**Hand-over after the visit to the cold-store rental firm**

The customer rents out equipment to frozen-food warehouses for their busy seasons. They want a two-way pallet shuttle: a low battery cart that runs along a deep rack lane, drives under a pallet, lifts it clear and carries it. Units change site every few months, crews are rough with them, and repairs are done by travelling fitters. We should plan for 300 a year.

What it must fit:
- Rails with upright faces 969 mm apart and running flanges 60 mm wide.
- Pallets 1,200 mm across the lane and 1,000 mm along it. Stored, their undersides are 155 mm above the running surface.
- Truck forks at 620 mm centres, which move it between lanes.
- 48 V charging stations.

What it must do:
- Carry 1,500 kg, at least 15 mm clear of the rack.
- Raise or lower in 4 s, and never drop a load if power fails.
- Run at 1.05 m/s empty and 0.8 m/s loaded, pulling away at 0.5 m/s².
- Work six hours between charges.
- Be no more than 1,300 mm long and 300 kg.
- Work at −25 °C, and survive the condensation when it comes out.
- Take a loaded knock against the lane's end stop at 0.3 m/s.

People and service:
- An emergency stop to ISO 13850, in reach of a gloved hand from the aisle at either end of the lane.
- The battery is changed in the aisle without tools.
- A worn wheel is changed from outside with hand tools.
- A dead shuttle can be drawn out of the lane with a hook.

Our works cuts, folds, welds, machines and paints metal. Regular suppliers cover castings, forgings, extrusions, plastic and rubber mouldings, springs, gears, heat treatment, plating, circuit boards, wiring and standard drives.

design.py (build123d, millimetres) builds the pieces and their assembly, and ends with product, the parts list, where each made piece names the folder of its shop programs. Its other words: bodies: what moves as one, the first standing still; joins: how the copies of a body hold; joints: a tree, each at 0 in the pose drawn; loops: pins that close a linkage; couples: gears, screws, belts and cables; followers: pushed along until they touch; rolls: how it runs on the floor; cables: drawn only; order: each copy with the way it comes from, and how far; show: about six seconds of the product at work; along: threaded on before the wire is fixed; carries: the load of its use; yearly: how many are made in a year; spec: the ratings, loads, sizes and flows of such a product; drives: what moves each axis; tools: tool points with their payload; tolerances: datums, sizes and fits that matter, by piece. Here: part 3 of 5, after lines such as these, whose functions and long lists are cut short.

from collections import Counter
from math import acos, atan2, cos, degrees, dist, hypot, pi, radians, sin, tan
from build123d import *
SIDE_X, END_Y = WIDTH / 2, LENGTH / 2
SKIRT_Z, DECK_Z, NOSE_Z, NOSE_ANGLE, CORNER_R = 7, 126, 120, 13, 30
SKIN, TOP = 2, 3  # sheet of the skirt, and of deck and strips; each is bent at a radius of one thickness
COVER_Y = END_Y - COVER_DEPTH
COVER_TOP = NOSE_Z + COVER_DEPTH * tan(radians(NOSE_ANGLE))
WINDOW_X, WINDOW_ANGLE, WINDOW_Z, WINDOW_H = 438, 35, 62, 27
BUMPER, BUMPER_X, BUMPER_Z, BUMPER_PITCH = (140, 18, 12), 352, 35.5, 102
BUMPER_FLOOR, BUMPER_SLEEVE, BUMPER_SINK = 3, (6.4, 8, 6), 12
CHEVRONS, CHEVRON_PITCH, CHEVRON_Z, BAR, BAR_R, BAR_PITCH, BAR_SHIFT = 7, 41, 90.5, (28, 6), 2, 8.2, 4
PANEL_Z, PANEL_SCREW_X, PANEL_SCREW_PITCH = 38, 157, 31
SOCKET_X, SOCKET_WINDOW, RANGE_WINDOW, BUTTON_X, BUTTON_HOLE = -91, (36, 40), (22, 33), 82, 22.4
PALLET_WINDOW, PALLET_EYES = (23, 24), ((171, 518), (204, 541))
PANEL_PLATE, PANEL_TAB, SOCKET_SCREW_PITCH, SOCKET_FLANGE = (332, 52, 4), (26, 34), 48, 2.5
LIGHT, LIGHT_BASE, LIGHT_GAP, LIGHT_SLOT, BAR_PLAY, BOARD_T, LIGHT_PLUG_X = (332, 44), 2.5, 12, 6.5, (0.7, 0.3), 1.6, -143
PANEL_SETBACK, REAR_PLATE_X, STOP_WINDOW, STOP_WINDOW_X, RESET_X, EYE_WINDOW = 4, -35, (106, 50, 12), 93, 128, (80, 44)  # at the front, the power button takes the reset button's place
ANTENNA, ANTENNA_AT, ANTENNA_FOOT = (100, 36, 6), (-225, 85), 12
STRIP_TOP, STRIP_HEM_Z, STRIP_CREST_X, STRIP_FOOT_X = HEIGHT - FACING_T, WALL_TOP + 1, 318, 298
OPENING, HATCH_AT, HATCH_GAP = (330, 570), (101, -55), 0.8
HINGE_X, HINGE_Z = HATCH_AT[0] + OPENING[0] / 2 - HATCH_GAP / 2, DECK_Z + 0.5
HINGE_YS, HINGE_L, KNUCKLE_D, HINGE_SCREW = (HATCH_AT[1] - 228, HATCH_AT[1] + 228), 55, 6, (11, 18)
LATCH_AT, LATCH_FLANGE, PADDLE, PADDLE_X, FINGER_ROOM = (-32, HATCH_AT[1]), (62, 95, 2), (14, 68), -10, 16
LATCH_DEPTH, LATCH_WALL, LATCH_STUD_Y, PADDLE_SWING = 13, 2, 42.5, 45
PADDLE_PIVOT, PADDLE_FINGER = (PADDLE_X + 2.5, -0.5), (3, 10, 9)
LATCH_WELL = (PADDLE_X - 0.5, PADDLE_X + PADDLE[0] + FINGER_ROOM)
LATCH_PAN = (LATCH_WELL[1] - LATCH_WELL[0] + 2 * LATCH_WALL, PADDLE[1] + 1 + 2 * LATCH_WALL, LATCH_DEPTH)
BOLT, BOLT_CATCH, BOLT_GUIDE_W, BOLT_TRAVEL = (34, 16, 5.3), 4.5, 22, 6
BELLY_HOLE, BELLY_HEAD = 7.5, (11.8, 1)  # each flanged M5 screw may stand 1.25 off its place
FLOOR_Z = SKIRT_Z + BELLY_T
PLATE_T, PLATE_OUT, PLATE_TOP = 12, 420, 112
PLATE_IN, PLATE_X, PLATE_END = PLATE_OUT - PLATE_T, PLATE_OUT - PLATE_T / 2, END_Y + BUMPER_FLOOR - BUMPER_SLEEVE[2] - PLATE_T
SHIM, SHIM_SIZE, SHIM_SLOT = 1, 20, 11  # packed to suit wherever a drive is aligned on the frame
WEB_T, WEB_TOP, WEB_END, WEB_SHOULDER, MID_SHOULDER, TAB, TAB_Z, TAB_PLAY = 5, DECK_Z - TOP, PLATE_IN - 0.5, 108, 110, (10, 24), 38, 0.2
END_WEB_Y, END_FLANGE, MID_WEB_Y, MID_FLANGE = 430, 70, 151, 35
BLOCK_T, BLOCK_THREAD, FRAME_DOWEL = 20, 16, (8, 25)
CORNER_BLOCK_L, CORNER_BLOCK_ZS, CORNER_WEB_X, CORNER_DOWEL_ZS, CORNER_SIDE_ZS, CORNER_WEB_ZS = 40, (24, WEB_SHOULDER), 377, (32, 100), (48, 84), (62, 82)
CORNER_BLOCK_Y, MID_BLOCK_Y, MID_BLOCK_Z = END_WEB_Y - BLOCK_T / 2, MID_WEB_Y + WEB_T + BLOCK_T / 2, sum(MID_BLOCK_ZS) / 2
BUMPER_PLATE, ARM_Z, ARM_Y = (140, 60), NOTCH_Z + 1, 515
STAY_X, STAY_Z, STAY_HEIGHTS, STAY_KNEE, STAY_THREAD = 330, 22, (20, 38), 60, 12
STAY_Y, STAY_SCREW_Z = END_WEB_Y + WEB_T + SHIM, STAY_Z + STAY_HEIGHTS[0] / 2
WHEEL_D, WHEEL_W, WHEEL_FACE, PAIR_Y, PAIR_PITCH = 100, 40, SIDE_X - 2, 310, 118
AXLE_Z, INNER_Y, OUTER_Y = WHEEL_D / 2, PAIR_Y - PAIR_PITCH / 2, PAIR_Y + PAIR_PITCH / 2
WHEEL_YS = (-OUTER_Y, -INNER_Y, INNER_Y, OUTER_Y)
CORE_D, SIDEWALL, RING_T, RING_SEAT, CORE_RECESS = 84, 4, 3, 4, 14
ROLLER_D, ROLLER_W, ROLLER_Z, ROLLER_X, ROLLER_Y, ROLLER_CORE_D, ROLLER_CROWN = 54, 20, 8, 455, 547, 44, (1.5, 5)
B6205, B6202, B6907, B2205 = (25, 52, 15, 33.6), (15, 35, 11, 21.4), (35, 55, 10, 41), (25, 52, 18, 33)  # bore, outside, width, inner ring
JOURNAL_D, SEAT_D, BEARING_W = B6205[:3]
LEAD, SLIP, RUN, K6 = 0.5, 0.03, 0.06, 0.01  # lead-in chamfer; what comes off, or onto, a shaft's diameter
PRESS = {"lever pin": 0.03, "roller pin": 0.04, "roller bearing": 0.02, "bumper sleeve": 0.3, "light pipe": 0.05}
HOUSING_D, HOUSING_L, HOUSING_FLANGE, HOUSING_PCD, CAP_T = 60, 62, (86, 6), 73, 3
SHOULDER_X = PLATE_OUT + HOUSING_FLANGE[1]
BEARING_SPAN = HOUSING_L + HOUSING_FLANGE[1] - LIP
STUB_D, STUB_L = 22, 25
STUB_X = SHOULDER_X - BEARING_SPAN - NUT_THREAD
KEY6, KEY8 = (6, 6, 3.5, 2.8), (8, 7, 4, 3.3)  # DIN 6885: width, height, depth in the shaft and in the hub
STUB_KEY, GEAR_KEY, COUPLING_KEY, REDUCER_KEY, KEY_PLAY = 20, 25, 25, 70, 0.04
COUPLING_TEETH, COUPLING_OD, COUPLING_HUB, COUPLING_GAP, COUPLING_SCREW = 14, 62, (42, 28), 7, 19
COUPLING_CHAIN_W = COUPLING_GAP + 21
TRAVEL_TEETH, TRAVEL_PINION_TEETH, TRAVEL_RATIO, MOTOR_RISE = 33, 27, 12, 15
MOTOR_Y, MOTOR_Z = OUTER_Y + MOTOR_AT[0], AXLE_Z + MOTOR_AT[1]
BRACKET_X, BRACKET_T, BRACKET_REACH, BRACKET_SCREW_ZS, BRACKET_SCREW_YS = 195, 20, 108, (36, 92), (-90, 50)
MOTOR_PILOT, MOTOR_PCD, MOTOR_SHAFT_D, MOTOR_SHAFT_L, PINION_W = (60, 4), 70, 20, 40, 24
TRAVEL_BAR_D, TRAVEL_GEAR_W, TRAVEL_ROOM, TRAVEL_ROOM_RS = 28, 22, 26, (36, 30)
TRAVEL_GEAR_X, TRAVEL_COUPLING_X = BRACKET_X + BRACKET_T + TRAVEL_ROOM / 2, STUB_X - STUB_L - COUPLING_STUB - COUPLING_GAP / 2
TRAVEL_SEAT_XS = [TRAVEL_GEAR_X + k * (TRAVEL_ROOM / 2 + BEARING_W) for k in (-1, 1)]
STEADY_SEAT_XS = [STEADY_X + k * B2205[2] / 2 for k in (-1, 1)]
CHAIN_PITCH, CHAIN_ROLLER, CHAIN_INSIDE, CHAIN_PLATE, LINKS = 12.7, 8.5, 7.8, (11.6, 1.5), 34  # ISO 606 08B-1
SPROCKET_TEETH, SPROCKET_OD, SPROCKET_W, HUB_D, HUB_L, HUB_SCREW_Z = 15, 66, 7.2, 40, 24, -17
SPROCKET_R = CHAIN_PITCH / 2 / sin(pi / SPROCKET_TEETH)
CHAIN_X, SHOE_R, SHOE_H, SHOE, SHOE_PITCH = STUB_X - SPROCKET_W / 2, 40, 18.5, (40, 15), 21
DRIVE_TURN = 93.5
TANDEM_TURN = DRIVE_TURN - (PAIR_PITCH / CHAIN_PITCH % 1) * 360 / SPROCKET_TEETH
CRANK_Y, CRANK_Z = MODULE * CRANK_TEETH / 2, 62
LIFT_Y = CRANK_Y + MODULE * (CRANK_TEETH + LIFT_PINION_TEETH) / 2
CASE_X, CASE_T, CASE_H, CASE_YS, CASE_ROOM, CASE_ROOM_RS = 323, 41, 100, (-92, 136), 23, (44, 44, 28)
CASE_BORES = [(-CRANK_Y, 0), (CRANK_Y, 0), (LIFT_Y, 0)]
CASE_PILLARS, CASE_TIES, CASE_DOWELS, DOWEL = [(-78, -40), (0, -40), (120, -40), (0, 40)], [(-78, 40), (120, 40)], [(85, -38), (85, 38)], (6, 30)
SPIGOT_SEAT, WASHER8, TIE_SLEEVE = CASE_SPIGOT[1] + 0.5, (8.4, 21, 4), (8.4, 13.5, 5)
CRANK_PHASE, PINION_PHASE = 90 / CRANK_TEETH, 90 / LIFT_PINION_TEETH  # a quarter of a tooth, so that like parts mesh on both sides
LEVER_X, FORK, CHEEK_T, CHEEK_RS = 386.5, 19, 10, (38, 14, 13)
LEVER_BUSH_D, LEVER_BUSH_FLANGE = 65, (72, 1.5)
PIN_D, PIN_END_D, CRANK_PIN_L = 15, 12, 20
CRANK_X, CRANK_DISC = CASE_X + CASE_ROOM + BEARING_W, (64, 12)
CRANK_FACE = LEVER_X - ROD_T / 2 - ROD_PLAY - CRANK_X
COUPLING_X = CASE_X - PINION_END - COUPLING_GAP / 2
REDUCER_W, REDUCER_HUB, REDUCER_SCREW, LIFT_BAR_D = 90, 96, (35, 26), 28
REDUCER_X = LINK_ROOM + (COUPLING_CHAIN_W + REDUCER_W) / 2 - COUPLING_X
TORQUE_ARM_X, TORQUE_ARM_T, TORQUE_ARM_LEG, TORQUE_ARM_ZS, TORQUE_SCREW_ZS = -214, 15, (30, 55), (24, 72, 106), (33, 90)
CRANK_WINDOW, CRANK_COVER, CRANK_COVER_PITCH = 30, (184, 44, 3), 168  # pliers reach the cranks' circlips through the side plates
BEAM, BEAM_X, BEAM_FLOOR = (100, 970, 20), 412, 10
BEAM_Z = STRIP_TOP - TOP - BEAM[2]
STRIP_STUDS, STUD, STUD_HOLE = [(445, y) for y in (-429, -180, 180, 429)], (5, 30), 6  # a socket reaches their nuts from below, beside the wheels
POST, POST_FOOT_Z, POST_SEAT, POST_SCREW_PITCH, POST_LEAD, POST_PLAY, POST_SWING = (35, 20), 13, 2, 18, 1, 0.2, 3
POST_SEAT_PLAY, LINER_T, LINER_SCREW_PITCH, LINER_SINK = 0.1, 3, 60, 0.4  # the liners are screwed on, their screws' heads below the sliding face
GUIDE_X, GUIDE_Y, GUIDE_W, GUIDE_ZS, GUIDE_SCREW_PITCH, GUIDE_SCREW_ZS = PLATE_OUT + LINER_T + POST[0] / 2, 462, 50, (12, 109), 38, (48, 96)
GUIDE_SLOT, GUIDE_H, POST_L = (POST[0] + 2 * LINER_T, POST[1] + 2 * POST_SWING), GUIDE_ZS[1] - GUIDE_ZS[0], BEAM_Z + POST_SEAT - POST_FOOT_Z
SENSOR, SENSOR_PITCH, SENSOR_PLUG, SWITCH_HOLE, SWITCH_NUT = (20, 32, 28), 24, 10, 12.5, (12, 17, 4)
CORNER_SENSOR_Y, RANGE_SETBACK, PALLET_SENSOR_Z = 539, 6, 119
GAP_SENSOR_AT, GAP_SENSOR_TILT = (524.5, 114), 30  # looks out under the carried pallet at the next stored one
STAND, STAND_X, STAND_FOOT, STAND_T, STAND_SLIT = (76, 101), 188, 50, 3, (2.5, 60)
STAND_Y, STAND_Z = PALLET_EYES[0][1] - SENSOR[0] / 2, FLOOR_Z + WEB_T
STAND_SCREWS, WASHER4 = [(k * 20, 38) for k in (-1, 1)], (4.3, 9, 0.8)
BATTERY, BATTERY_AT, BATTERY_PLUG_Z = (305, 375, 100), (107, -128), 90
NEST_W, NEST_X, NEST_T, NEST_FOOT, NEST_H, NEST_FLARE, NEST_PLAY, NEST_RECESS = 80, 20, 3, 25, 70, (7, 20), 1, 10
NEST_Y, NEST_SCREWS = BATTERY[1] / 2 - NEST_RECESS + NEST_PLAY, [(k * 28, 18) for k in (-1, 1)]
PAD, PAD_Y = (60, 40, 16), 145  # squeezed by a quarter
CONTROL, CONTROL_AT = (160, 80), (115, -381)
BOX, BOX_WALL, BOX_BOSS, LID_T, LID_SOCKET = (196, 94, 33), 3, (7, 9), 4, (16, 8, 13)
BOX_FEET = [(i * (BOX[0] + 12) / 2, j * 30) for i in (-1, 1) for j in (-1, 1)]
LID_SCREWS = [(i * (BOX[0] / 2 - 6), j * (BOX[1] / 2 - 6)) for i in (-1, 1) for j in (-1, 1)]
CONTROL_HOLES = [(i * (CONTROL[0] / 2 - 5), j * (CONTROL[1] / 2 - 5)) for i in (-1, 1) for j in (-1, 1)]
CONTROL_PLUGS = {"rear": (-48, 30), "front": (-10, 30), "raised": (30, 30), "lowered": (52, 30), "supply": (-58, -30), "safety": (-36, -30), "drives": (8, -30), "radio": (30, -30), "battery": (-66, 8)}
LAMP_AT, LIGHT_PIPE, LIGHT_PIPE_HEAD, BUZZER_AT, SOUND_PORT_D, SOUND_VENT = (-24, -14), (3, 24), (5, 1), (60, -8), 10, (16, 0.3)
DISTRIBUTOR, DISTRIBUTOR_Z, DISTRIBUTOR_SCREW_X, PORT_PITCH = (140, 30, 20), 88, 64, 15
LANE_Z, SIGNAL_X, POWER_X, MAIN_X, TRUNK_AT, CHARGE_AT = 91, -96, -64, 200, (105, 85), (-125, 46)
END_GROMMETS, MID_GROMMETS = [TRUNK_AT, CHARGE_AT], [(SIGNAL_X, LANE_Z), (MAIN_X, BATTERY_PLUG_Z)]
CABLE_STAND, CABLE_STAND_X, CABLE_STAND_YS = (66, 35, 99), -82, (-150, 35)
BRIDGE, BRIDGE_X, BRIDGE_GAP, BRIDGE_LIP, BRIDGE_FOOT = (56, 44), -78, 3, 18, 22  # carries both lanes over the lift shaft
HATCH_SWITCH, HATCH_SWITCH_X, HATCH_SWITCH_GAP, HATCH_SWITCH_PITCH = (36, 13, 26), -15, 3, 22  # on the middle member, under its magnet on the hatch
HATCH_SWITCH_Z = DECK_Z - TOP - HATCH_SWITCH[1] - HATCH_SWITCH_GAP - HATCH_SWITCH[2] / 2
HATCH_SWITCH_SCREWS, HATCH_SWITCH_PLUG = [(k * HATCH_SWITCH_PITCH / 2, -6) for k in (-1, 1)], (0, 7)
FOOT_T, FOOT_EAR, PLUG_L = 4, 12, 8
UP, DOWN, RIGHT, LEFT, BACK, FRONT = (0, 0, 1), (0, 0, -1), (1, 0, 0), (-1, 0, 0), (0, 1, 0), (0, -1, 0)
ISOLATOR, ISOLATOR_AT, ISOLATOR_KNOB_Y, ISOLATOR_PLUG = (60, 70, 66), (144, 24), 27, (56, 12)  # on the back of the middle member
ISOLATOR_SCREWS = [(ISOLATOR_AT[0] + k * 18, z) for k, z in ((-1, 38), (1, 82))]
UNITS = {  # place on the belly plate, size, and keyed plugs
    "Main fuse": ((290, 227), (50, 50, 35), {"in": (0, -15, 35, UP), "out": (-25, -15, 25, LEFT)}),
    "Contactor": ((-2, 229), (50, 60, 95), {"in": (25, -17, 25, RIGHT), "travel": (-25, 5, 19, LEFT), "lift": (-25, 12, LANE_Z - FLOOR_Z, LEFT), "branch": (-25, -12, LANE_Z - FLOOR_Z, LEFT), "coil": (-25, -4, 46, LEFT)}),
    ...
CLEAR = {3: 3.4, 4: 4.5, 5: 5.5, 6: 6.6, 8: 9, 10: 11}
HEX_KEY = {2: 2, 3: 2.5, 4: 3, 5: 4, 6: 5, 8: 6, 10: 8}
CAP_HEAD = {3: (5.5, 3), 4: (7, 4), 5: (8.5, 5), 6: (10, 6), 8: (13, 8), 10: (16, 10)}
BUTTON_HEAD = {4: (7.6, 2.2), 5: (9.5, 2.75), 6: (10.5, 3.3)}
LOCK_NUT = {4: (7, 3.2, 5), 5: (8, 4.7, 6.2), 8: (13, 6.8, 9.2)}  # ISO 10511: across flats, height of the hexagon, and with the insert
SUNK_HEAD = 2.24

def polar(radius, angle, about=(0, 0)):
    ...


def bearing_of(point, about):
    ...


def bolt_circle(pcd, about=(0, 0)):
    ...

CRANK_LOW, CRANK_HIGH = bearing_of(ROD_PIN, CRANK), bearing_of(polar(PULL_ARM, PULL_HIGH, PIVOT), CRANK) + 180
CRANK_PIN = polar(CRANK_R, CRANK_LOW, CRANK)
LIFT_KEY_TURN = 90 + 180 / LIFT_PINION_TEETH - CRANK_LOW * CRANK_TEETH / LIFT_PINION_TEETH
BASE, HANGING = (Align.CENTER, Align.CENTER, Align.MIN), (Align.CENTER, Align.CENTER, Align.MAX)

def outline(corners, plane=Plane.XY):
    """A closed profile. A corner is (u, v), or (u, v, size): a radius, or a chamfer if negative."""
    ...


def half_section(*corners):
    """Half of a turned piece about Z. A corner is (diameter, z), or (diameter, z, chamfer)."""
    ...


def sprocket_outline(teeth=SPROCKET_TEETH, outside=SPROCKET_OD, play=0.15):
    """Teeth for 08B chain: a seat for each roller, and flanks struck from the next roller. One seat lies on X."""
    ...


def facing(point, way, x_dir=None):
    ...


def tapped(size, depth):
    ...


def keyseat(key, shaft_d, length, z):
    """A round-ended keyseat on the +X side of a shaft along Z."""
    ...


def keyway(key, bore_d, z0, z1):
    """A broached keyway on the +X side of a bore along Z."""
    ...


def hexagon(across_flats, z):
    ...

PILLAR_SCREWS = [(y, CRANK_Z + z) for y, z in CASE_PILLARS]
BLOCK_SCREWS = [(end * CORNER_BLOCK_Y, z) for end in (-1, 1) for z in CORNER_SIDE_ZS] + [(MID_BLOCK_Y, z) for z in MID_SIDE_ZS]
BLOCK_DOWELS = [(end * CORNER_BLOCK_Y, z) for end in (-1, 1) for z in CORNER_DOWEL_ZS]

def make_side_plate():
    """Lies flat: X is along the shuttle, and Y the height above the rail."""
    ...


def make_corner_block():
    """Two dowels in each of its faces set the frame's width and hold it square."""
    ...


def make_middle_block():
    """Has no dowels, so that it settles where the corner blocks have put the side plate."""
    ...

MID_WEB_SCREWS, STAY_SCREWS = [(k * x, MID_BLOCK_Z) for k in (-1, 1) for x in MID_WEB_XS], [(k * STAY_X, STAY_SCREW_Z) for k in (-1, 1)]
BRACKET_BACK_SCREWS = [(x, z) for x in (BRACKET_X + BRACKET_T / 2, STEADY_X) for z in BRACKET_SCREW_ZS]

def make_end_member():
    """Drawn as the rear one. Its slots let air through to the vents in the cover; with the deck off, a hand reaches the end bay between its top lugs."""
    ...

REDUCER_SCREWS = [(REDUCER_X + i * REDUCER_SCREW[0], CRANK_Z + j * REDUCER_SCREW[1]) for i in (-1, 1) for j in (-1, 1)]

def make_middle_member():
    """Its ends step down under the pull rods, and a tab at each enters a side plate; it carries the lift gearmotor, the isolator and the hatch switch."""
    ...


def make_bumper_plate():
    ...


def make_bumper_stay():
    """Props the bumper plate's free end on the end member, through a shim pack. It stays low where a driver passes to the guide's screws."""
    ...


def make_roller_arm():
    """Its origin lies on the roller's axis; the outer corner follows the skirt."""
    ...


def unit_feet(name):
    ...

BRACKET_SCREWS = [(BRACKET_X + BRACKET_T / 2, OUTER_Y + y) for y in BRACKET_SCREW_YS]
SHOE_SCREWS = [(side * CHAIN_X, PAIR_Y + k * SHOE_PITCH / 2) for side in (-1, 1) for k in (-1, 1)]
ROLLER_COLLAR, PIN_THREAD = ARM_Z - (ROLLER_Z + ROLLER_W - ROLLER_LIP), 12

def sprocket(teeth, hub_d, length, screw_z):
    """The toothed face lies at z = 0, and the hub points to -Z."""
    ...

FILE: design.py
def make_control_board():
    with BuildPart() as board:
        with BuildSketch():
            Rectangle(*CONTROL)
            with Locations(*CONTROL_HOLES):
                Circle(3.2 / 2, mode=Mode.SUBTRACT)
        extrude(amount=BOARD_T)
    return board.part


# ================================================================ standard parts
def make_cap_screw(size, length):
    head_d, head_h = CAP_HEAD[size]
    with BuildPart() as screw:
        revolve(half_section((0, -length), (size, -length, 0.1 * size), (size, 0), (head_d, 0), (head_d, head_h, 0.08 * size), (0, head_h)), Axis.Z)
        extrude(hexagon(HEX_KEY[size], head_h), -0.55 * head_h, mode=Mode.SUBTRACT)
    return screw.part


def make_button_screw(size, length):
    head_d, head_h = BUTTON_HEAD[size]
    with BuildPart() as screw:
        with BuildSketch(Plane.XZ):
            with BuildLine():
                Polyline((0.28 * head_d, head_h), (0, head_h), (0, -length), (size / 2, -length), (size / 2, 0), (head_d / 2, 0), (head_d / 2, 0.15 * head_h))
                RadiusArc((head_d / 2, 0.15 * head_h), (0.28 * head_d, head_h), -0.55 * head_d)
            make_face()
        revolve(axis=Axis.Z)
        extrude(hexagon(HEX_KEY[size - 1], head_h), -0.7 * head_h, mode=Mode.SUBTRACT)
    return screw.part


def make_belly_screw(length):
    """A button head M5 with a flange."""
    with BuildPart() as screw:
        add(make_button_screw(5, length))
        Cylinder(BELLY_HEAD[0] / 2, BELLY_HEAD[1], align=BASE)
    return screw.part


def make_sunk_screw(size, length):
    head_d = SUNK_HEAD * size
    with BuildPart() as screw:
        revolve(half_section((0, -length), (size, -length, 0.1 * size), (size, (size - head_d) / 2), (head_d, 0), (0, 0)), Axis.Z)
        extrude(hexagon(HEX_KEY[size - 1], 0), -0.44 * size, mode=Mode.SUBTRACT)
    return screw.part


def make_set_screw():
    with BuildPart() as screw:
        revolve(half_section((0, -6), (6, -6, 0.6), (6, 0), (0, 0)), Axis.Z)
        extrude(hexagon(3, 0), -3, mode=Mode.SUBTRACT)
    return screw.part


def make_nut(size, across_flats, height):
    with BuildPart() as nut:
        extrude(hexagon(across_flats, 0), height)
        Hole(size / 2)
    return nut.part


def make_lock_nut(size):
    across_flats, height, overall = LOCK_NUT[size]
    with BuildPart() as nut:
        extrude(hexagon(across_flats, 0), height)
        Cylinder(0.45 * across_flats, overall, align=BASE)
        Hole(size / 2)
    return nut.part


def make_stud():
    with BuildPart() as stud:
        revolve(half_section((0, 0), (STUD[0], 0), (*STUD, 0.6), (0, STUD[1])), Axis.Z)
    return stud.part


def make_shim():
    """Its slot opens toward -X."""
    with BuildPart() as shim:
        with BuildSketch():
            RectangleRounded(SHIM_SIZE, SHIM_SIZE, 1)
            SlotCenterPoint((-SHIM_SIZE, 0), (0, 0), SHIM_SLOT, mode=Mode.SUBTRACT)
        extrude(amount=SHIM)
    return shim.part


def make_pad():
    with BuildPart() as pad:
        Box(*PAD, align=HANGING)
    return pad.part


def make_ring(bore, outside, length):
    """A washer, a wrapped bush or a plain ring."""
    with BuildPart() as ring:
        Cylinder(outside / 2, length, align=BASE)
        Hole(bore / 2)
    return ring.part


def make_bearing_inner(bearing, raceway=False):
    bore, _, width, outside = bearing
    groove = [(outside + dd, width / 2 + dz) for dd, dz in ((0, -2), (-2, -1), (-2, 1), (0, 2))] * raceway
    with BuildPart() as ring:
        revolve(half_section((bore, 0, LEAD), (outside, 0), *groove, (outside, width), (bore, width, LEAD)), Axis.Z)
    return ring.part


def make_bearing_outer(bearing, raceway=False):
    """With its balls, and its seals a little below the faces."""
    bore, outside, width, seal = bearing[3] + 0.6, bearing[1], bearing[2], 0.86 * bearing[1]
    balls = [(bore + dd, width / 2 + dz) for dd, dz in ((0, 2.25), (-2.5, 1), (-2.5, -1), (0, -2.25))] * raceway
    with BuildPart() as ring:
        revolve(half_section((bore, 0.5), (seal, 0.5), (seal, 0), (outside, 0, LEAD), (outside, width, LEAD), (seal, width), (seal, width - 0.5), (bore, width - 0.5), *balls), Axis.Z)
    return ring.part


def make_locknut():
    """Self-locking slotted nut M25 x 1.5; its bearing face lies at z = 0."""
    with BuildPart() as nut:
        revolve(half_section((JOURNAL_D, 0), (32, 0), (38, 1.7), (38, 7), (JOURNAL_D, 7)), Axis.Z)
        with PolarLocations(19, 4):
            Box(4, 5, 7, align=BASE, mode=Mode.SUBTRACT)
    return nut.part


def make_circlip(bore, outside, thickness):
    with BuildPart() as clip:
        with BuildSketch():
            Circle(outside / 2)
            Circle(bore / 2, mode=Mode.SUBTRACT)
            Rectangle(outside, bore / 10, align=(Align.MIN, Align.CENTER), mode=Mode.SUBTRACT)
            with PolarLocations((bore + outside) / 4, 2, -12, 48):
                Circle((outside - bore) / 10, mode=Mode.SUBTRACT)
        extrude(amount=thickness)
    return clip.part


def make_key(key, length):
    """Lies along Z, its underside at x = 0."""
    with BuildPart() as feather:
        with BuildSketch(Plane.YZ):
            SlotOverall(length, key[0], rotation=90)
        extrude(amount=key[1])
    return feather.part


def make_dowel(diameter, length):
    with BuildPart() as pin:
        revolve(half_section((0, 0), (diameter, 0, 0.1 * diameter), (diameter, length, 0.1 * diameter), (0, length)), Axis.Z)
    return pin.part


def make_lever_bush():
    (flange_d, flange_t), length = LEVER_BUSH_FLANGE, CHEEK_T
    with BuildPart() as bush:
        revolve(half_section((HOUSING_D, -length, LEAD), (LEVER_BUSH_D, -length, LEAD), (LEVER_BUSH_D, 0), (flange_d, 0), (flange_d, flange_t), (HOUSING_D, flange_t, LEAD)), Axis.Z)
    return bush.part


def make_liner():
    """Its sliding face lies at z = 0."""
    with BuildPart() as liner:
        Box(GUIDE_H, POST[1], LINER_T, align=HANGING)
        with GridLocations(LINER_SCREW_PITCH, 0, 2, 1):
            CounterSinkHole(CLEAR[3] / 2, SUNK_HEAD * 3 / 2 + LINER_SINK, LINER_T, 90)
    return liner.part


def make_coupling():
    """One of its two hubs."""
    return sprocket(sprocket_outline(COUPLING_TEETH, COUPLING_OD, 0.02), *COUPLING_HUB, -COUPLING_SCREW)

def make_coupling_chain():
    """Wraps the teeth of both hubs."""
    rollers = [polar(CHAIN_PITCH / 2 / sin(pi / COUPLING_TEETH), 360 * k / COUPLING_TEETH) for k in range(COUPLING_TEETH)]
    inside = COUPLING_CHAIN_W / 2 - 2 * CHAIN_PLATE[1]
    with BuildPart() as chain:
        with Locations(*rollers):
            Cylinder(CHAIN_ROLLER / 2, 2 * inside)
        for z in (-inside - 2 * CHAIN_PLATE[1], -2 * CHAIN_PLATE[1], inside):  # each stack of link plates is drawn as a ring
            with BuildSketch(Plane.XY.offset(z)):
                RegularPolygon(rollers[0][0] + CHAIN_PLATE[0] / 2, COUPLING_TEETH)
                RegularPolygon(rollers[0][0] - CHAIN_PLATE[0] / 2, COUPLING_TEETH, mode=Mode.SUBTRACT)
            extrude(amount=(2 if abs(z) >= inside else 4) * CHAIN_PLATE[1])
    return chain.part


def make_grommet(bore, hole, wall):
    """Its small lip is pushed through the hole."""
    with BuildPart() as grommet:
        revolve(half_section((bore, -2), (hole + 2, -2, 1), (hole + 2, 0), (hole, 0), (hole, wall), (hole + 6, wall), (hole + 6, wall + 2, 1), (bore, wall + 2)), Axis.Z)
    return grommet.part


def chain_rollers():
    """The rollers' centres about the driving sprocket: over the top, round the tandem sprocket, over the shoe and back."""
    tandem, shoe, bend_r = (-PAIR_PITCH, 0), (-PAIR_PITCH / 2, FLOOR_Z + SHIM + SHOE_H - SHOE_R - AXLE_Z), SHOE_R + CHAIN_PLATE[0] / 2 + 0.6
    leave = bearing_of(shoe, tandem) - degrees(acos((SPROCKET_R + bend_r) / dist(shoe, tandem)))
    line = lambda a, b: (dist(a, b), lambda t: (a[0] + t * (b[0] - a[0]), a[1] + t * (b[1] - a[1])))
    arc = lambda radius, about, a0, a1, per_degree: (abs(a1 - a0) * per_degree, lambda t: polar(radius, a0 + t * (a1 - a0), about))
    per_tooth = CHAIN_PITCH * SPROCKET_TEETH / 360
    lower = [line(polar(SPROCKET_R, leave, tandem), polar(bend_r, leave + 180, shoe)), arc(bend_r, shoe, leave + 180, -leave, radians(bend_r)), line(polar(bend_r, -leave, shoe), polar(SPROCKET_R, 180 - leave))]
    runs = [line((0, SPROCKET_R), (-PAIR_PITCH, SPROCKET_R)), arc(SPROCKET_R, tandem, 90, 360 + leave, per_tooth), arc(SPROCKET_R, (0, 0), 180 - leave, 450, per_tooth)]
    taken_up = (LINKS * CHAIN_PITCH - sum(length for length, _ in runs)) / sum(length for length, _ in lower)
    runs[2:2] = [(length * taken_up, at) for length, at in lower]
    rollers = []
    for link in range(LINKS):
        along = link * CHAIN_PITCH + (DRIVE_TURN - 90) * per_tooth
        for length, at in runs:
            if 0 <= along < length:
                rollers.append(at(along / length))
            along -= length
    return rollers


def make_chain():
    rollers = chain_rollers()
    links = [Location(((a[0] + b[0]) / 2, (a[1] + b[1]) / 2), bearing_of(b, a)) for a, b in zip(rollers, rollers[1:] + rollers[:1])]
    with BuildPart() as chain:
        with Locations(*rollers):
            Cylinder(CHAIN_ROLLER / 2, CHAIN_INSIDE)
        for layer, height in enumerate((CHAIN_PLATE[0], CHAIN_PLATE[0] - 0.6)):
            for way in (-1, 1):
                with BuildSketch(Plane.XY.offset(way * (CHAIN_INSIDE / 2 + layer * CHAIN_PLATE[1]))):
                    with Locations(*links[layer::2]):
                        SlotCenterToCenter(CHAIN_PITCH, height)
                extrude(amount=way * CHAIN_PLATE[1])
    return chain.part


# ================================================================ bought units; their gears, windings, balls and springs are left out
TRAVEL_MOTOR, LIFT_MOTOR = (80, 125, 40, 25), (60, 85, 35, 25)  # flange, and the lengths of motor, brake and encoder
TRAVEL_REDUCER_L, TRAVEL_ADAPTER_L, LIFT_REDUCER_L, REDUCER_CUBE, CROWN_D = 125, 30, 175, 100, 90
MOTOR_PLUG = (14, 7.5, 22)  # to the side, radius, length


def servo_section(flange, z0, length, room_d):
    with BuildPart() as body:
        with BuildSketch(Plane.XY.offset(z0)) as square:
            Rectangle(flange, flange)
            chamfer(square.vertices(), flange / 8)
            Circle(room_d / 2, mode=Mode.SUBTRACT)
        extrude(amount=-length)
    return body.part


def make_motor(motor):
    """Housing and stator; the flange lies at z = 0, and the power and brake plug points back along its +X side."""
    flange, length = motor[:2]
    with BuildPart() as stator:
        add(servo_section(flange, 0, length, flange / 4 + 0.2))
        with Locations((0, 0, -12)):
            Cylinder(0.28 * flange + 0.5, length - 24, align=HANGING, mode=Mode.SUBTRACT)
        with Locations((flange / 2 + MOTOR_PLUG[1] - 1, MOTOR_PLUG[0], -length)):
            Cylinder(MOTOR_PLUG[1], MOTOR_PLUG[2], align=BASE)
    return stator.part


def make_brake(motor):
    flange, length, brake, _ = motor
    with BuildPart() as body:
        add(servo_section(flange, -length, brake, flange / 4 + 2))
        with Locations((0, 0, -length)):
            Cylinder(0.36 * flange + 1, 10, align=HANGING, mode=Mode.SUBTRACT)
    return body.part


def make_encoder(motor):
    flange, length, brake, encoder = motor
    with BuildPart() as cover:
        add(servo_section(flange, -length - brake, encoder - 4, 0.6 * flange))
        with Locations((0, 0, 4 - length - brake - encoder)):
            Cylinder(0.42 * flange, 4, align=HANGING)
        with Locations((flange / 2 + MOTOR_PLUG[1] - 1, -MOTOR_PLUG[0], -length - brake - encoder)):
            Cylinder(MOTOR_PLUG[1], MOTOR_PLUG[2], align=BASE)
    return cover.part


def make_rotor(motor, reach):
    """Magnets, brake disc and code disc on one shaft, which reaches into the reducer."""
    flange, length, brake, _ = motor
    with BuildPart() as rotor:
        with Locations((0, 0, reach)):
            Cylinder(flange / 8, reach + length + brake + 10, align=HANGING)
        for radius, z, height in ((0.28 * flange, -13, length - 26), (0.36 * flange, -length - 3, 5), (0.22 * flange, -length - brake - 8, 2)):
            with Locations((0, 0, z)):
                Cylinder(radius, height, align=HANGING)
    return rotor.part


def make_travel_reducer():
    back = TRAVEL_ADAPTER_L - TRAVEL_REDUCER_L
    with BuildPart() as case:
        revolve(half_section((25.2, 3), (MOTOR_PILOT[0] - SLIP, 3, LEAD), (MOTOR_PILOT[0] - SLIP, 0), (80, 0, 1), (80, back), (20.2, back), (20.2, -62), (58, -62), (58, -29), (25.2, -29)), Axis.Z)
        add(servo_section(TRAVEL_MOTOR[0], back, TRAVEL_ADAPTER_L, 20.2))
        with Locations(*bolt_circle(MOTOR_PCD)):
            tapped(6, 14)
    return case.part


PINION_Z, OUTPUT_KEY_Z = BRACKET_T + TRAVEL_ROOM / 2, MOTOR_SHAFT_L - COUPLING_KEY / 2 - 2


def make_travel_output():
    with BuildPart() as carrier:
        revolve(half_section((0, -40), (21, -40), (21, -60), (56, -60), (56, -30), (25, -30), (25, 4), (MOTOR_SHAFT_D, 4), (MOTOR_SHAFT_D, MOTOR_SHAFT_L, LEAD), (0, MOTOR_SHAFT_L)), Axis.Z)
        keyseat(KEY6, MOTOR_SHAFT_D, COUPLING_KEY, OUTPUT_KEY_Z)
    return carrier.part


def make_lift_reducer():
    """A hypoid stage round the hollow shaft on Z, and planetary stages toward +X. Its crown wheel's teeth carry 4.7 kN at mid-stroke."""
    with BuildPart() as case:
        Box(REDUCER_CUBE, REDUCER_CUBE, REDUCER_W)
        chamfer(case.edges().filter_by(Axis.Z), 4)
        with Locations(facing((REDUCER_CUBE / 2, 0, 0), RIGHT, BACK)):
            Cylinder(40, LIFT_REDUCER_L - REDUCER_CUBE / 2 - 25, align=BASE)
            add(servo_section(LIFT_MOTOR[0], LIFT_REDUCER_L - REDUCER_CUBE / 2, 25, 15.2))
        with Locations(facing((0, 0, 0), RIGHT)):
            Cylinder(7.6, LIFT_REDUCER_L, align=BASE, mode=Mode.SUBTRACT)
        Hole(20.1)
        Cylinder(CROWN_D / 2 + 1, 20, mode=Mode.SUBTRACT)
        with Locations(*[facing((-REDUCER_CUBE / 2, CRANK_Z - z, x - REDUCER_X), LEFT) for x, z in REDUCER_SCREWS]):
            tapped(8, 13)
    return case.part


def make_lift_output():
    with BuildPart() as hub:
        Cylinder(20, REDUCER_HUB)
        Cylinder(CROWN_D / 2, 18)
        Hole(JOURNAL_D / 2)
        keyway(KEY8, JOURNAL_D, -REDUCER_HUB / 2, REDUCER_HUB / 2)
    return hub.part


def hinge_leaf(way, knuckles):
    """A cranked leaf under the sheet, on that side of the pin, with its knuckles as (middle, length)."""
    under = DECK_Z - TOP - HINGE_Z
    with BuildPart() as leaf:
        with Locations((way * 11.5, 0, under)):
            Box(16, HINGE_L, 3, align=HANGING)
        for middle, length in knuckles:
            with Locations((0, middle, 0)):
                Cylinder(KNUCKLE_D / 2, length, rotation=(90, 0, 0))
                with Locations((way * 2.25, 0, 0)):
                    Box(1.5, length, 3 - under, align=HANGING)
                with Locations((way * 3, 0, under)):
                    Box(2, length, 3, align=HANGING)
        with Locations(*[(way * HINGE_SCREW[0], k * HINGE_SCREW[1]) for k in (-1, 1)]):
            Hole(2)
    return leaf.part


def make_hinge_fixed():
    with BuildPart() as leaf:
        add(hinge_leaf(1, [(k * (HINGE_L / 2 - 7), 14) for k in (-1, 1)]))
        Cylinder(1.5, HINGE_L, rotation=(90, 0, 0))
    return leaf.part


def make_hinge_moving():
    with BuildPart() as leaf:
        add(hinge_leaf(-1, [(0, HINGE_L - 28.2)]))
        Cylinder(1.5, HINGE_L, rotation=(90, 0, 0), mode=Mode.SUBTRACT)
    return leaf.part


BOLT_TIP_X, BOLT_TOP = HATCH_AT[0] - OPENING[0] / 2 - LATCH_AT[0] - BOLT_CATCH, -TOP - 0.2
BOLT_FACE_X = PADDLE_PIVOT[0] + PADDLE_FINGER[0] / 2


def make_latch_body():
    """Its flange lies on the hatch at z = 0. Fingers go down into the well beside the paddle, and under it."""
    guide_x = 2 - LATCH_FLANGE[0] / 2
    with BuildPart() as body:
        with BuildSketch():
            RectangleRounded(*LATCH_FLANGE[:2], 2)
        extrude(amount=LATCH_FLANGE[2])
        Box(-guide_x, BOLT_GUIDE_W, LATCH_DEPTH, align=(Align.MAX, Align.CENTER, Align.MAX))
        with Locations((sum(LATCH_WELL) / 2, 0)):
            Box(*LATCH_PAN, align=HANGING)
            with Locations((0, 0, LATCH_FLANGE[2])):
                Box(LATCH_WELL[1] - LATCH_WELL[0], PADDLE[1] + 1, LATCH_DEPTH, align=HANGING, mode=Mode.SUBTRACT)
        with Locations((0, 0, BOLT_TOP + 0.1)):
            Box(LATCH_FLANGE[0], BOLT[1] + 0.2, BOLT[2] + 0.2, align=(Align.MAX, Align.CENTER, Align.MAX), mode=Mode.SUBTRACT)
        with Locations(*[(PADDLE_X + PADDLE[0] - 3, k * PADDLE[1] / 2, PADDLE_PIVOT[1]) for k in (-1, 1)]):
            Box(4, 4, LATCH_DEPTH - LATCH_WALL, align=HANGING)
        with Locations((PADDLE_PIVOT[0], 0, PADDLE_PIVOT[1])):
            Cylinder(1.3, PADDLE[1] + 4, rotation=(90, 0, 0), mode=Mode.SUBTRACT)
        with GridLocations(0, 2 * LATCH_STUD_Y, 1, 2):
            Cylinder(2, 9, align=HANGING)
    return body.part


def make_latch_paddle():
    """Its origin lies on its pivot; its finger draws the bolt back."""
    tip = PADDLE[0] - 2.5
    with BuildPart() as paddle:
        Cylinder(2.5, PADDLE[1], rotation=(90, 0, 0))
        Cylinder(1.25, PADDLE[1] + 3.6, rotation=(90, 0, 0))
        extrude(outline([(0, 0), (tip, 0), (tip, 2.5, 1), (8, 2.5), (6.5, 1.5), (5, 2.5), (0, 2.5)], Plane.XZ), PADDLE[1] / 2, both=True)
        Box(*PADDLE_FINGER, align=HANGING)
    return paddle.part


def make_latch_bolt():
    """Catches under the deck; its bevel lets the hatch be pushed shut."""
    tip, tail, under = BOLT_TIP_X, BOLT_TIP_X + BOLT[0], BOLT_TOP - BOLT[2]
    with BuildPart() as bolt:
        extrude(outline([(tip, BOLT_TOP), (tip, under, -BOLT_CATCH), (tail, under), (tail, BOLT_TOP)], Plane.XZ), BOLT[1] / 2, both=True)
        with Locations((BOLT_FACE_X, 0)):
            Box(PADDLE_FINGER[0] + BOLT_TRAVEL + 1, PADDLE_FINGER[1] + 1, LATCH_DEPTH, align=(Align.MAX, Align.CENTER, Align.MAX), mode=Mode.SUBTRACT)
    return bolt.part


def make_sensor():
    """Looks along +Z from its face at z = 0; an M8 plug at its back."""
    with BuildPart() as sensor:
        Box(*SENSOR, align=HANGING)
        chamfer(sensor.edges().filter_by(Axis.Z), 1)
        with GridLocations(0, 13, 1, 2):
            Cylinder(5, 0.8, align=HANGING, mode=Mode.SUBTRACT)
        with Locations((0, 0, -SENSOR[2])):
            Cylinder(4.5, SENSOR_PLUG, align=HANGING)
        with Locations(*[facing((0, k * SENSOR_PITCH / 2, -SENSOR[2] / 2), RIGHT) for k in (-1, 1)]):
            Hole(1.6)
    return sensor.part


SWITCH_L, SWITCH_X = 44, CRANK_X + CRANK_FACE + CRANK_PIN_L + 2


def make_lift_switch():
    """A threaded barrel M12 x 1, its face at z = 0."""
    with BuildPart() as switch:
        revolve(half_section((0, 0), (12, 0, LEAD), (12, SWITCH_L - 8), (9, SWITCH_L - 8), (9, SWITCH_L), (0, SWITCH_L)), Axis.Z)
    return switch.part


def make_hatch_switch():
    """Its mounting face lies at z = 0, and it senses toward +Y."""
    length, thickness, height = HATCH_SWITCH
    with BuildPart() as switch:
        with BuildSketch():
            RectangleRounded(length, height, 2)
            with Locations(*HATCH_SWITCH_SCREWS):
                Circle(CLEAR[4] / 2, mode=Mode.SUBTRACT)
        extrude(amount=thickness)
        with Locations((*HATCH_SWITCH_PLUG, thickness)):
            Cylinder(4.5, PLUG_L, align=BASE)
    return switch.part


def make_hatch_magnet():
    length, thickness, width = HATCH_SWITCH
    with BuildPart() as magnet:
        with BuildSketch():
            RectangleRounded(length, width, 2)
        extrude(amount=-thickness)
    return magnet.part


def make_antenna():
    """A flat radome on the outside of the rear cover, lower than the squeezed bumpers; its lead leaves through the M12 x 1 foot."""
    with BuildPart() as antenna:
        with BuildSketch():
            RectangleRounded(*ANTENNA[:2], 10)
        extrude(amount=ANTENNA[2])
        fillet(antenna.edges().group_by(Axis.Z)[-1], 3)
        Cylinder(6, ANTENNA_FOOT, align=HANGING)
    return antenna.part


BUTTON_DEPTH, SOCKET_DEPTH = 40, 33


def panel_switch(head):
    """For a 22 mm panel hole; the panel's face lies at z = 0."""
    with BuildPart() as switch:
        revolve(half_section((0, -BUTTON_DEPTH), (17, -BUTTON_DEPTH), (17, -16), (22, -16), (22, 0), *head), Axis.Z)
    return switch.part


def make_push_button():
    return panel_switch([(25, 0), (25, 2, 1), (18, 2), (18, 1.4), (14, 1.4), (14, 2), (0, 2)])


def make_stop_button():
    return panel_switch([(28, 0), (28, 3), (18, 3), (18, 7), (32, 7), (32, 14, 3), (0, 14)])


def make_charging_socket():
    """Two poles and a shorter pilot pin in a round collar; its flange's front lies at z = 0."""
    with BuildPart() as socket:
        Box(SOCKET_SCREW_PITCH + 10, SOCKET_WINDOW[1] + 6, SOCKET_FLANGE, align=HANGING)
        Cylinder(14, SOCKET_DEPTH, align=HANGING)
        Cylinder(12.5, 2, align=BASE)
        with Locations((0, 0, 2)):
            Cylinder(10.5, 12, align=HANGING, mode=Mode.SUBTRACT)
        with GridLocations(0, 8, 1, 2):
            Cylinder(1.5, 10, align=HANGING)
        with Locations((6, 0, -3)):
            Cylinder(0.75, 7, align=HANGING)
        with GridLocations(SOCKET_SCREW_PITCH, 0, 2, 1):
            Hole(CLEAR[3] / 2)
    return socket.part


BATTERY_BAY = (90, 70, 40)
BATTERY_PLUGS = {"main": (MAIN_X, 1), "charge": (-20, -1), "data": (12, -1)}


def battery_plug(name):
    x, end = BATTERY_PLUGS[name]
    return x, BATTERY_AT[1] + end * (BATTERY[1] / 2 - BATTERY_BAY[1] + 20), BATTERY_PLUG_Z


def make_battery():
    """Two sunk handles, a recess for a guide at each end, both off centre so that it goes in one way only, and its plugs in two bays at the corners."""
    with BuildPart() as pack:
        Box(*BATTERY, align=BASE)
        fillet(pack.edges().group_by(Axis.Z)[-1] + pack.edges().filter_by(Axis.Z), 5)
        with Locations((NEST_X, 0)), GridLocations(0, BATTERY[1], 1, 2):
            Box(NEST_W + 2 * NEST_PLAY, 2 * NEST_RECESS, BATTERY[2], align=BASE, mode=Mode.SUBTRACT)
        with Locations(*[(k * (BATTERY[0] - BATTERY_BAY[0]) / 2, k * (BATTERY[1] - BATTERY_BAY[1]) / 2, BATTERY[2]) for k in (-1, 1)]):
            Box(*BATTERY_BAY, align=HANGING, mode=Mode.SUBTRACT)
        with Locations((0, 0, BATTERY[2])), GridLocations(0, 180, 1, 2):
            Box(110, 50, 22, align=HANGING, mode=Mode.SUBTRACT)
            Box(110, 12, 6, align=HANGING)
        for name, (_, end) in BATTERY_PLUGS.items():
            with Locations(facing(Vector(battery_plug(name)) - Vector(*BATTERY_AT, FLOOR_Z), (0, end, 0), RIGHT)):
                Box(24, 16, 20, align=HANGING)
    return pack.part


def unit(name):
    """A housing on a foot with two ears, and its plugs."""
    _, (length, width, height), plugs = UNITS[name]
    with BuildPart() as housing:
        Box(length, width, height, align=BASE)
        chamfer(housing.edges().group_by(Axis.Z)[-1], 2)
        Box(length, width + 2 * FOOT_EAR, FOOT_T, align=BASE)
        with Locations(*unit_feet(name)):
            Hole(CLEAR[4] / 2)
        with Locations(*[facing(at, way) for *at, way in plugs.values()]):
            Box(13, 13, PLUG_L, align=BASE)
    return housing.part


def make_servo_drive():
    with BuildPart() as drive:
        add(unit("Travel drive"))
        with Locations((-40, 0, UNITS["Travel drive"][1][2])), GridLocations(0, 9, 1, 8):
            Box(50, 2.5, 10, align=BASE)
    return drive.part


ISOLATOR_THREADS = [(x - ISOLATOR_AT[0], 0, z - ISOLATOR_AT[1]) for x, z in ISOLATOR_SCREWS]


def make_isolator():
    """Its mounting face lies at y = 0. Its handle stands in the hatch's opening, 9 under the deck."""
    with BuildPart() as switch:
        Box(*ISOLATOR, align=(Align.CENTER, Align.MIN, Align.MIN))
        chamfer(switch.edges().group_by(Axis.Z)[-1], 2)
        with Locations((0, ISOLATOR_KNOB_Y, ISOLATOR[2])):
            Cylinder(17, 8, align=BASE)
            Box(44, 10, 24, align=BASE)
        with Locations(*[facing((k * ISOLATOR[0] / 2, *ISOLATOR_PLUG), (k, 0, 0)) for k in (-1, 1)]):
            Box(13, 13, PLUG_L, align=BASE)
        with Locations(*[facing(at, FRONT) for at in ISOLATOR_THREADS]):
            tapped(5, 10)
    return switch.part


def make_control_box():
    """Die-cast, with bosses for the board, posts for the lid and a lug at each end."""
    length, width, height = BOX
    with BuildPart() as box:
        with BuildSketch():
            RectangleRounded(length + 2 * FOOT_EAR, width - 20, 4)
        extrude(amount=FOOT_T)
        with BuildSketch():
            RectangleRounded(length, width, 6)
        extrude(amount=height)
        with BuildSketch(Plane.XY.offset(BOX_WALL)):
            RectangleRounded(length - 2 * BOX_WALL, width - 2 * BOX_WALL, 3)
            with Locations(*LID_SCREWS):
                Circle(5.5, mode=Mode.SUBTRACT)
        extrude(amount=height, mode=Mode.SUBTRACT)
        with Locations(*CONTROL_HOLES):
            Cylinder(BOX_BOSS[0] / 2, BOX_BOSS[1], align=BASE)
            with Locations((0, 0, BOX_BOSS[1])):
                tapped(3, 5.5)
        with Locations(*[(*at, height) for at in LID_SCREWS]):
            tapped(4, 10)
        with Locations(*BOX_FEET):
            Hole(CLEAR[4] / 2)
    return box.part


def make_control_lid():
    """Tapped for a sealed socket over each header of the board, and drilled over its lamp and its buzzer."""
    with BuildPart() as lid:  # the gasket in its rim is left out
        with BuildSketch():
            RectangleRounded(*BOX[:2], 6)
            with Locations(*LID_SCREWS):
                Circle(CLEAR[4] / 2, mode=Mode.SUBTRACT)
            with Locations(*CONTROL_PLUGS.values()):
                Circle(LID_SOCKET[0] / 2, mode=Mode.SUBTRACT)
            for at, diameter in ((LAMP_AT, LIGHT_PIPE[0]), (BUZZER_AT, SOUND_PORT_D)):
                with Locations(at):
                    Circle(diameter / 2, mode=Mode.SUBTRACT)
        extrude(amount=LID_T)
    return lid.part


def make_light_pipe():
    with BuildPart() as pipe:
        Cylinder((LIGHT_PIPE[0] + PRESS["light pipe"]) / 2, LIGHT_PIPE[1], align=HANGING)
        Cylinder(LIGHT_PIPE_HEAD[0] / 2, LIGHT_PIPE_HEAD[1], align=BASE)
    return pipe.part


def make_sound_vent():
    with BuildPart() as vent:
        Cylinder(SOUND_VENT[0] / 2, SOUND_VENT[1], align=BASE)
    return vent.part


def make_lid_socket():
    """Keyed M12; its sealing face lies at z = 0."""
    thread_d, thread_l, height = LID_SOCKET
    with BuildPart() as socket:
        extrude(hexagon(18, 0), 4)
        Cylinder(thread_d / 2, thread_l, align=HANGING)
        Cylinder(6, height, align=BASE)
    return socket.part


def make_distributor():
    """Eight M8 ports on its face, and the trunk's plug at its +X end."""
    with BuildPart() as box:
        Box(*DISTRIBUTOR, align=BASE)
        with Locations((0, 0, DISTRIBUTOR[2])):
            with GridLocations(PORT_PITCH, 0, 8, 1):
                Cylinder(5, PLUG_L, align=BASE)
            with GridLocations(2 * DISTRIBUTOR_SCREW_X, 0, 2, 1):
                CounterBoreHole(CLEAR[4] / 2, 4.5, DISTRIBUTOR[2] - FOOT_T)
        with Locations(facing((DISTRIBUTOR[0] / 2, 0, DISTRIBUTOR[2] - 7), RIGHT)):
            Cylinder(6.5, PLUG_L, align=BASE)
    return box.part


# ================================================================ where everything stands
SIDES = ENDS = (-1, 1)
CORNERS = [(side, end) for side in SIDES for end in ENDS]
STATIONS = [(side, y) for side in SIDES for y in WHEEL_YS]
HALF_TURNS = [Rot(0, 0, 0), Rot(0, 0, 180)]  # from the front to the rear


def across(x, y, z, way, turn=0):
    """A piece's Z lies across the shuttle, that way; its X is turned from +Y toward +Z."""
    return facing((x, y, z), (way, 0, 0), (0, *polar(1, turn)))


def on_side(side, x, y=0, z=0):
    return Pos(side * x, y, z) * HALF_TURNS[side < 0]


def both_ends(*places):
    return [turn * place for turn in HALF_TURNS for place in places]


def spread(places, points, z=0):
    return [place * Pos(u, v, z) for place in places for u, v in points]


def turned_over(places):
    return [place * Rot(180, 0, 0) for place in places]


def seated(shafts, key, diameter, *zs):
    return [shaft * Pos(diameter / 2 - key[2], 0, z) for shaft in shafts for z in zs]


def on_key(hubs, z):
    return [hub * facing((STUB_D / 2 - KEY6[2] + KEY6[1] + 6, 0, z), RIGHT) for hub in hubs]


def at_wheels(x, way=1, turning=False):
    turns = {OUTER_Y: DRIVE_TURN, INNER_Y: TANDEM_TURN} if turning else {}
    return [across(side * x, y, AXLE_Z, side * way, turns.get(y, 0)) for side, y in STATIONS]


def mirrored_turn(end, angle):
    return angle if end > 0 else 180 - angle


def at_cranks(x, way=1):
    return [across(side * x, end * CRANK_Y, CRANK_Z, side * way, mirrored_turn(end, CRANK_LOW) - side * CRANK_PHASE) for side, end in CORNERS]


def at_levers(point, dx=0):
    return [across(side * LEVER_X + dx, end * point[0], point[1], 1) for side, end in CORNERS]


def upright(x, y, z):
    return [Pos(side * x, end * y, z) for side, end in CORNERS]


def copies(piece, places):
    return [place * piece for place in places]


AXLES = at_wheels(SHOULDER_X, turning=True)
IDLER_AXLES, KEYED_AXLES = [[at for at, (_, y) in zip(AXLES, STATIONS) if end * y > 0] for end in ENDS]
TANDEM_AXLES, DRIVE_AXLES = KEYED_AXLES[::2], KEYED_AXLES[1::2]
WHEEL_BEARINGS = [at * Pos(0, 0, z) for at in at_wheels(SHOULDER_X) for z in (-BEARING_W, -BEARING_SPAN)]
WHEELS, RINGS = at_wheels(WHEEL_FACE, turning=True), at_wheels(WHEEL_FACE - RING_SEAT, turning=True)
SPROCKETS = [at * Pos(0, 0, STUB_X - SHOULDER_X) for at in KEYED_AXLES]
TRAVEL_SHAFT, BRACKET = across(0, OUTER_Y, AXLE_Z, 1, DRIVE_TURN), across(BRACKET_X, OUTER_Y, AXLE_Z, 1)
SHAFT_BEARINGS = [across(x, OUTER_Y, AXLE_Z, way) for x, way in zip(TRAVEL_SEAT_XS, (1, -1))]
PINION_BEARINGS = [across(TRAVEL_GEAR_X + k * TRAVEL_ROOM / 2, MOTOR_Y, MOTOR_Z, k) for k in (-1, 1)]
GEAR_COVER = BRACKET * Pos(0, 0, BRACKET_T)
PINION_TURN = 180 / TRAVEL_PINION_TEETH - MOTOR_RISE + (180 - MOTOR_RISE - DRIVE_TURN) * TRAVEL_TEETH / TRAVEL_PINION_TEETH
TRAVEL_OUTPUT, TRAVEL_REDUCER = [across(BRACKET_X, MOTOR_Y, MOTOR_Z, 1, turn) for turn in (PINION_TURN, 90)]
TRAVEL_SERVO = TRAVEL_REDUCER * Pos(0, 0, -TRAVEL_REDUCER_L)
LIFT_SHAFT, LIFT_SERVO = across(0, LIFT_Y, CRANK_Z, 1, LIFT_KEY_TURN), facing((REDUCER_X, LIFT_Y - LIFT_REDUCER_L, CRANK_Z), BACK, UP)
LIFT_PINIONS, COUPLINGS = [[across(side * x, LIFT_Y, CRANK_Z, side, LIFT_KEY_TURN) for side in SIDES] for x in (CASE_X, COUPLING_X)]
COUPLINGS += [across(side * TRAVEL_COUPLING_X, OUTER_Y, AXLE_Z, side, DRIVE_TURN) for side in SIDES]
COUPLING_HUBS = [at * Rot(turn, 0, 0) * Pos(0, 0, -COUPLING_GAP / 2) for at in COUPLINGS for turn in (180, 0)]  # the outer one first
CRANKS = at_cranks(CRANK_X)
CASE_BEARINGS = [across(side * (CASE_X + k * CASE_ROOM), y, CRANK_Z, side * k) for side in SIDES for y, _ in CASE_BORES for k in (1, -1)]
RODS = [across(side * LEVER_X, end * CRANK_PIN[0], CRANK_PIN[1], 1, mirrored_turn(end, CRANK_LOW)) for side, end in CORNERS]
BEAMS = [on_side(side, BEAM_X, 0, BEAM_Z) for side in SIDES]
GUIDES = [on_side(side, GUIDE_X, end * GUIDE_Y, GUIDE_ZS[1]) for side, end in CORNERS]
LINERS = [at * facing((k * POST[0] / 2, 0, -GUIDE_H / 2), (-k, 0, 0), UP) for at in GUIDES for k in (-1, 1)]  # the one on the side plate first
CRANK_COVER_X = PLATE_OUT + CRANK_COVER[2]
STEADY_BEARING = across(STEADY_SEAT_XS[0], OUTER_Y, AXLE_Z, 1)
WEB_SCREWS, WEB_DOWELS = [[facing((side * CORNER_WEB_X, end * (END_WEB_Y + WEB_T), z), (0, way * end, 0)) for side, end in CORNERS for z in zs] for zs, way in ((CORNER_WEB_ZS, 1), (CORNER_DOWEL_ZS, -1))]
WEB_SCREWS += [facing((x, MID_WEB_Y, z), FRONT) for x, z in MID_WEB_SCREWS]
PILLAR_WASHERS = [across(side * PLATE_OUT, y, z, side) for side in SIDES for y, z in PILLAR_SCREWS]
TIE_SEATS = [across(side * (CASE_X + CASE_T - SPIGOT_SEAT), y, CRANK_Z + z, side) for side in SIDES for y, z in CASE_TIES]
TORQUE_SCREWS = [facing((TORQUE_ARM_X, MID_WEB_Y, z), FRONT) for z in TORQUE_SCREW_ZS] + [facing((TORQUE_ARM_X, END_WEB_Y + WEB_T, TORQUE_SCREW_ZS[1]), BACK)]
SHIMS = [
    *[facing((x, MID_WEB_Y, z), FRONT, (x - REDUCER_X, 0, 0)) for x, z in REDUCER_SCREWS],
    *[facing((x, END_WEB_Y, z), FRONT, (x, 0, 0)) for x, z in BRACKET_BACK_SCREWS],
    *[Pos(x, y, FLOOR_Z) for x, y in BRACKET_SCREWS + SHOE_SCREWS],
    facing((TORQUE_ARM_X, END_WEB_Y, TORQUE_SCREW_ZS[1]), FRONT, UP),
    *[facing((side * STAY_X, end * (END_WEB_Y + WEB_T), STAY_SCREW_Z), (0, end, 0), UP) for side, end in CORNERS],
]
NESTS = [Pos(BATTERY_AT[0] + NEST_X, BATTERY_AT[1] + end * NEST_Y, FLOOR_Z) * HALF_TURNS[end < 0] for end in ENDS]
STANDS = both_ends(Pos(STAND_X, -STAND_Y, STAND_Z))
CABLE_BRIDGE, HATCH_SENSOR = Pos(BRIDGE_X, LIFT_Y, FLOOR_Z), facing((HATCH_SWITCH_X, MID_WEB_Y, HATCH_SWITCH_Z), FRONT, RIGHT)
FOOT_WASHERS = spread(STANDS, STAND_SCREWS, STAND_T) + spread(NESTS, NEST_SCREWS, NEST_T)

ROLLER_BEARING_Z = ARM_Z - ROLLER_COLLAR - B6202[2]
PANEL, LIGHTS = [facing((0, SKIN - END_Y + setback, z), FRONT, RIGHT) for z, setback in ((PANEL_Z, PANEL_SETBACK), (CHEVRON_Z, 0))]
REAR_PANEL = HALF_TURNS[1] * PANEL
AERIAL = HALF_TURNS[1] * facing((ANTENNA_AT[0], -END_Y, ANTENNA_AT[1]), FRONT, RIGHT)
BUMPERS = both_ends(*[facing((side * BUMPER_X, -END_Y, BUMPER_Z), FRONT, RIGHT) for side in SIDES])
BUMPER_SCREWS = spread(BUMPERS, [(k * BUMPER_PITCH / 2, 0) for k in (-1, 1)], BUMPER_FLOOR)
CORNER_SENSORS = [facing((side * (WINDOW_X + SENSOR[0] / 2), end * (CORNER_SENSOR_Y + SENSOR[2] / 2), WINDOW_Z), (0, end, 0), (side, 0, 0)) for side, end in CORNERS]
PALLET_SENSORS = both_ends(facing((PALLET_EYES[0][0], -PALLET_EYES[0][1], PALLET_SENSOR_Z), UP, FRONT))
GAP_SENSORS = both_ends(facing((PALLET_EYES[1][0], -GAP_SENSOR_AT[0], GAP_SENSOR_AT[1]), (0, *polar(1, 180 - GAP_SENSOR_TILT)), (0, *polar(1, 90 - GAP_SENSOR_TILT))))
RANGE_SENSORS = [panel * facing((0, 0, SKIN - RANGE_SETBACK), UP, LEFT) for panel in (PANEL, REAR_PANEL)]
DISTRIBUTORS = both_ends(facing((0, -END_WEB_Y - WEB_T, DISTRIBUTOR_Z), FRONT, RIGHT))
GROMMETS = both_ends(*[facing((x, -END_WEB_Y, z), FRONT) for x, z in END_GROMMETS]) + [facing((x, MID_WEB_Y, z), BACK) for x, z in MID_GROMMETS]
GROMMETS += [facing((SIGNAL_X, y, LANE_Z), FRONT) for y in CABLE_STAND_YS]
POWER_GROMMETS = [facing((POWER_X, MID_WEB_Y, LANE_Z), BACK)] + [facing((POWER_X, y, LANE_Z), FRONT) for y in CABLE_STAND_YS]
HINGES = [Pos(HINGE_X, y, HINGE_Z) for y in HINGE_YS]
CONTROL_BOX, ISOLATOR_PLACE, LATCH_PLACE = Pos(*CONTROL_AT, FLOOR_Z), Pos(ISOLATOR_AT[0], MID_WEB_Y + WEB_T, ISOLATOR_AT[1]), Pos(*LATCH_AT, DECK_Z)
BOARD_TOP, LID_TOP = BOX_BOSS[1] + BOARD_T, BOX[2] + LID_T


def gusset_place(side, end):
    rise = Vector(side * (STRIP_CREST_X - STRIP_FOOT_X), 0, COVER_TOP - DECK_Z).normalized()
    normal = rise.cross(Vector(0, end, 0))
    return facing(Vector(side * STRIP_FOOT_X, end * COVER_Y, DECK_Z) - normal * (side * end * SKIN / 2), normal, rise)


def sensor_screws(sensors):
    return [at * facing((SENSOR[0] / 2, k * SENSOR_PITCH / 2, -SENSOR[2] / 2), RIGHT) for at in sensors for k in (-1, 1)]


def on_belly(name):
    return Pos(*UNITS[name][0], FLOOR_Z)


if __name__ == "__main__":
    assembly = Compound(children=[
        *copies(make_side_plate(), [across(side * PLATE_X, 0, 0, 1) for side in SIDES]),  # Side plate
        *copies(make_end_member(), both_ends(Rot(0, 0, 180) * Pos(0, END_WEB_Y, 0))),  # End member
        Pos(0, MID_WEB_Y, 0) * make_middle_member(),  # Middle member-1
        *copies(make_corner_block(), [on_side(side, PLATE_IN, end * CORNER_BLOCK_Y) for side, end in CORNERS]),  # Corner block
        *copies(make_middle_block(), [on_side(side, PLATE_IN, MID_BLOCK_Y) for side in SIDES]),  # Middle block
        *copies(make_dowel(*FRAME_DOWEL), WEB_DOWELS),  # Web dowel
        *copies(make_dowel(*FRAME_DOWEL), [across(side * PLATE_OUT, y, z, -side) for side in SIDES for y, z in BLOCK_DOWELS]),  # Plate dowel
        *copies(make_cap_screw(8, 25), WEB_SCREWS),  # Web screw
        *copies(make_cap_screw(8, 25), [across(side * PLATE_OUT, y, z, side) for side in SIDES for y, z in BLOCK_SCREWS]),  # Plate screw
        *copies(make_bumper_plate(), [facing((side * PLATE_OUT, end * (PLATE_END + PLATE_T / 2), FLOOR_Z), (0, -side, 0), (side, 0, 0)) for side, end in CORNERS]),  # Bumper plate
        *copies(make_bumper_stay(), [across(side * STAY_X, end * STAY_Y, STAY_Z, end, mirrored_turn(end, 0)) for side, end in CORNERS]),  # Bumper stay
        *copies(make_cap_screw(6, 16), [facing((side * STAY_X, end * END_WEB_Y, STAY_SCREW_Z), (0, -end, 0)) for side, end in CORNERS]),  # Stay screw
        *copies(make_roller_arm(), [facing((side * ROLLER_X, end * ROLLER_Y, ARM_Z + PLATE_T / 2), (0, 0, side * end), (side, 0, 0)) for side, end in CORNERS]),  # Roller arm
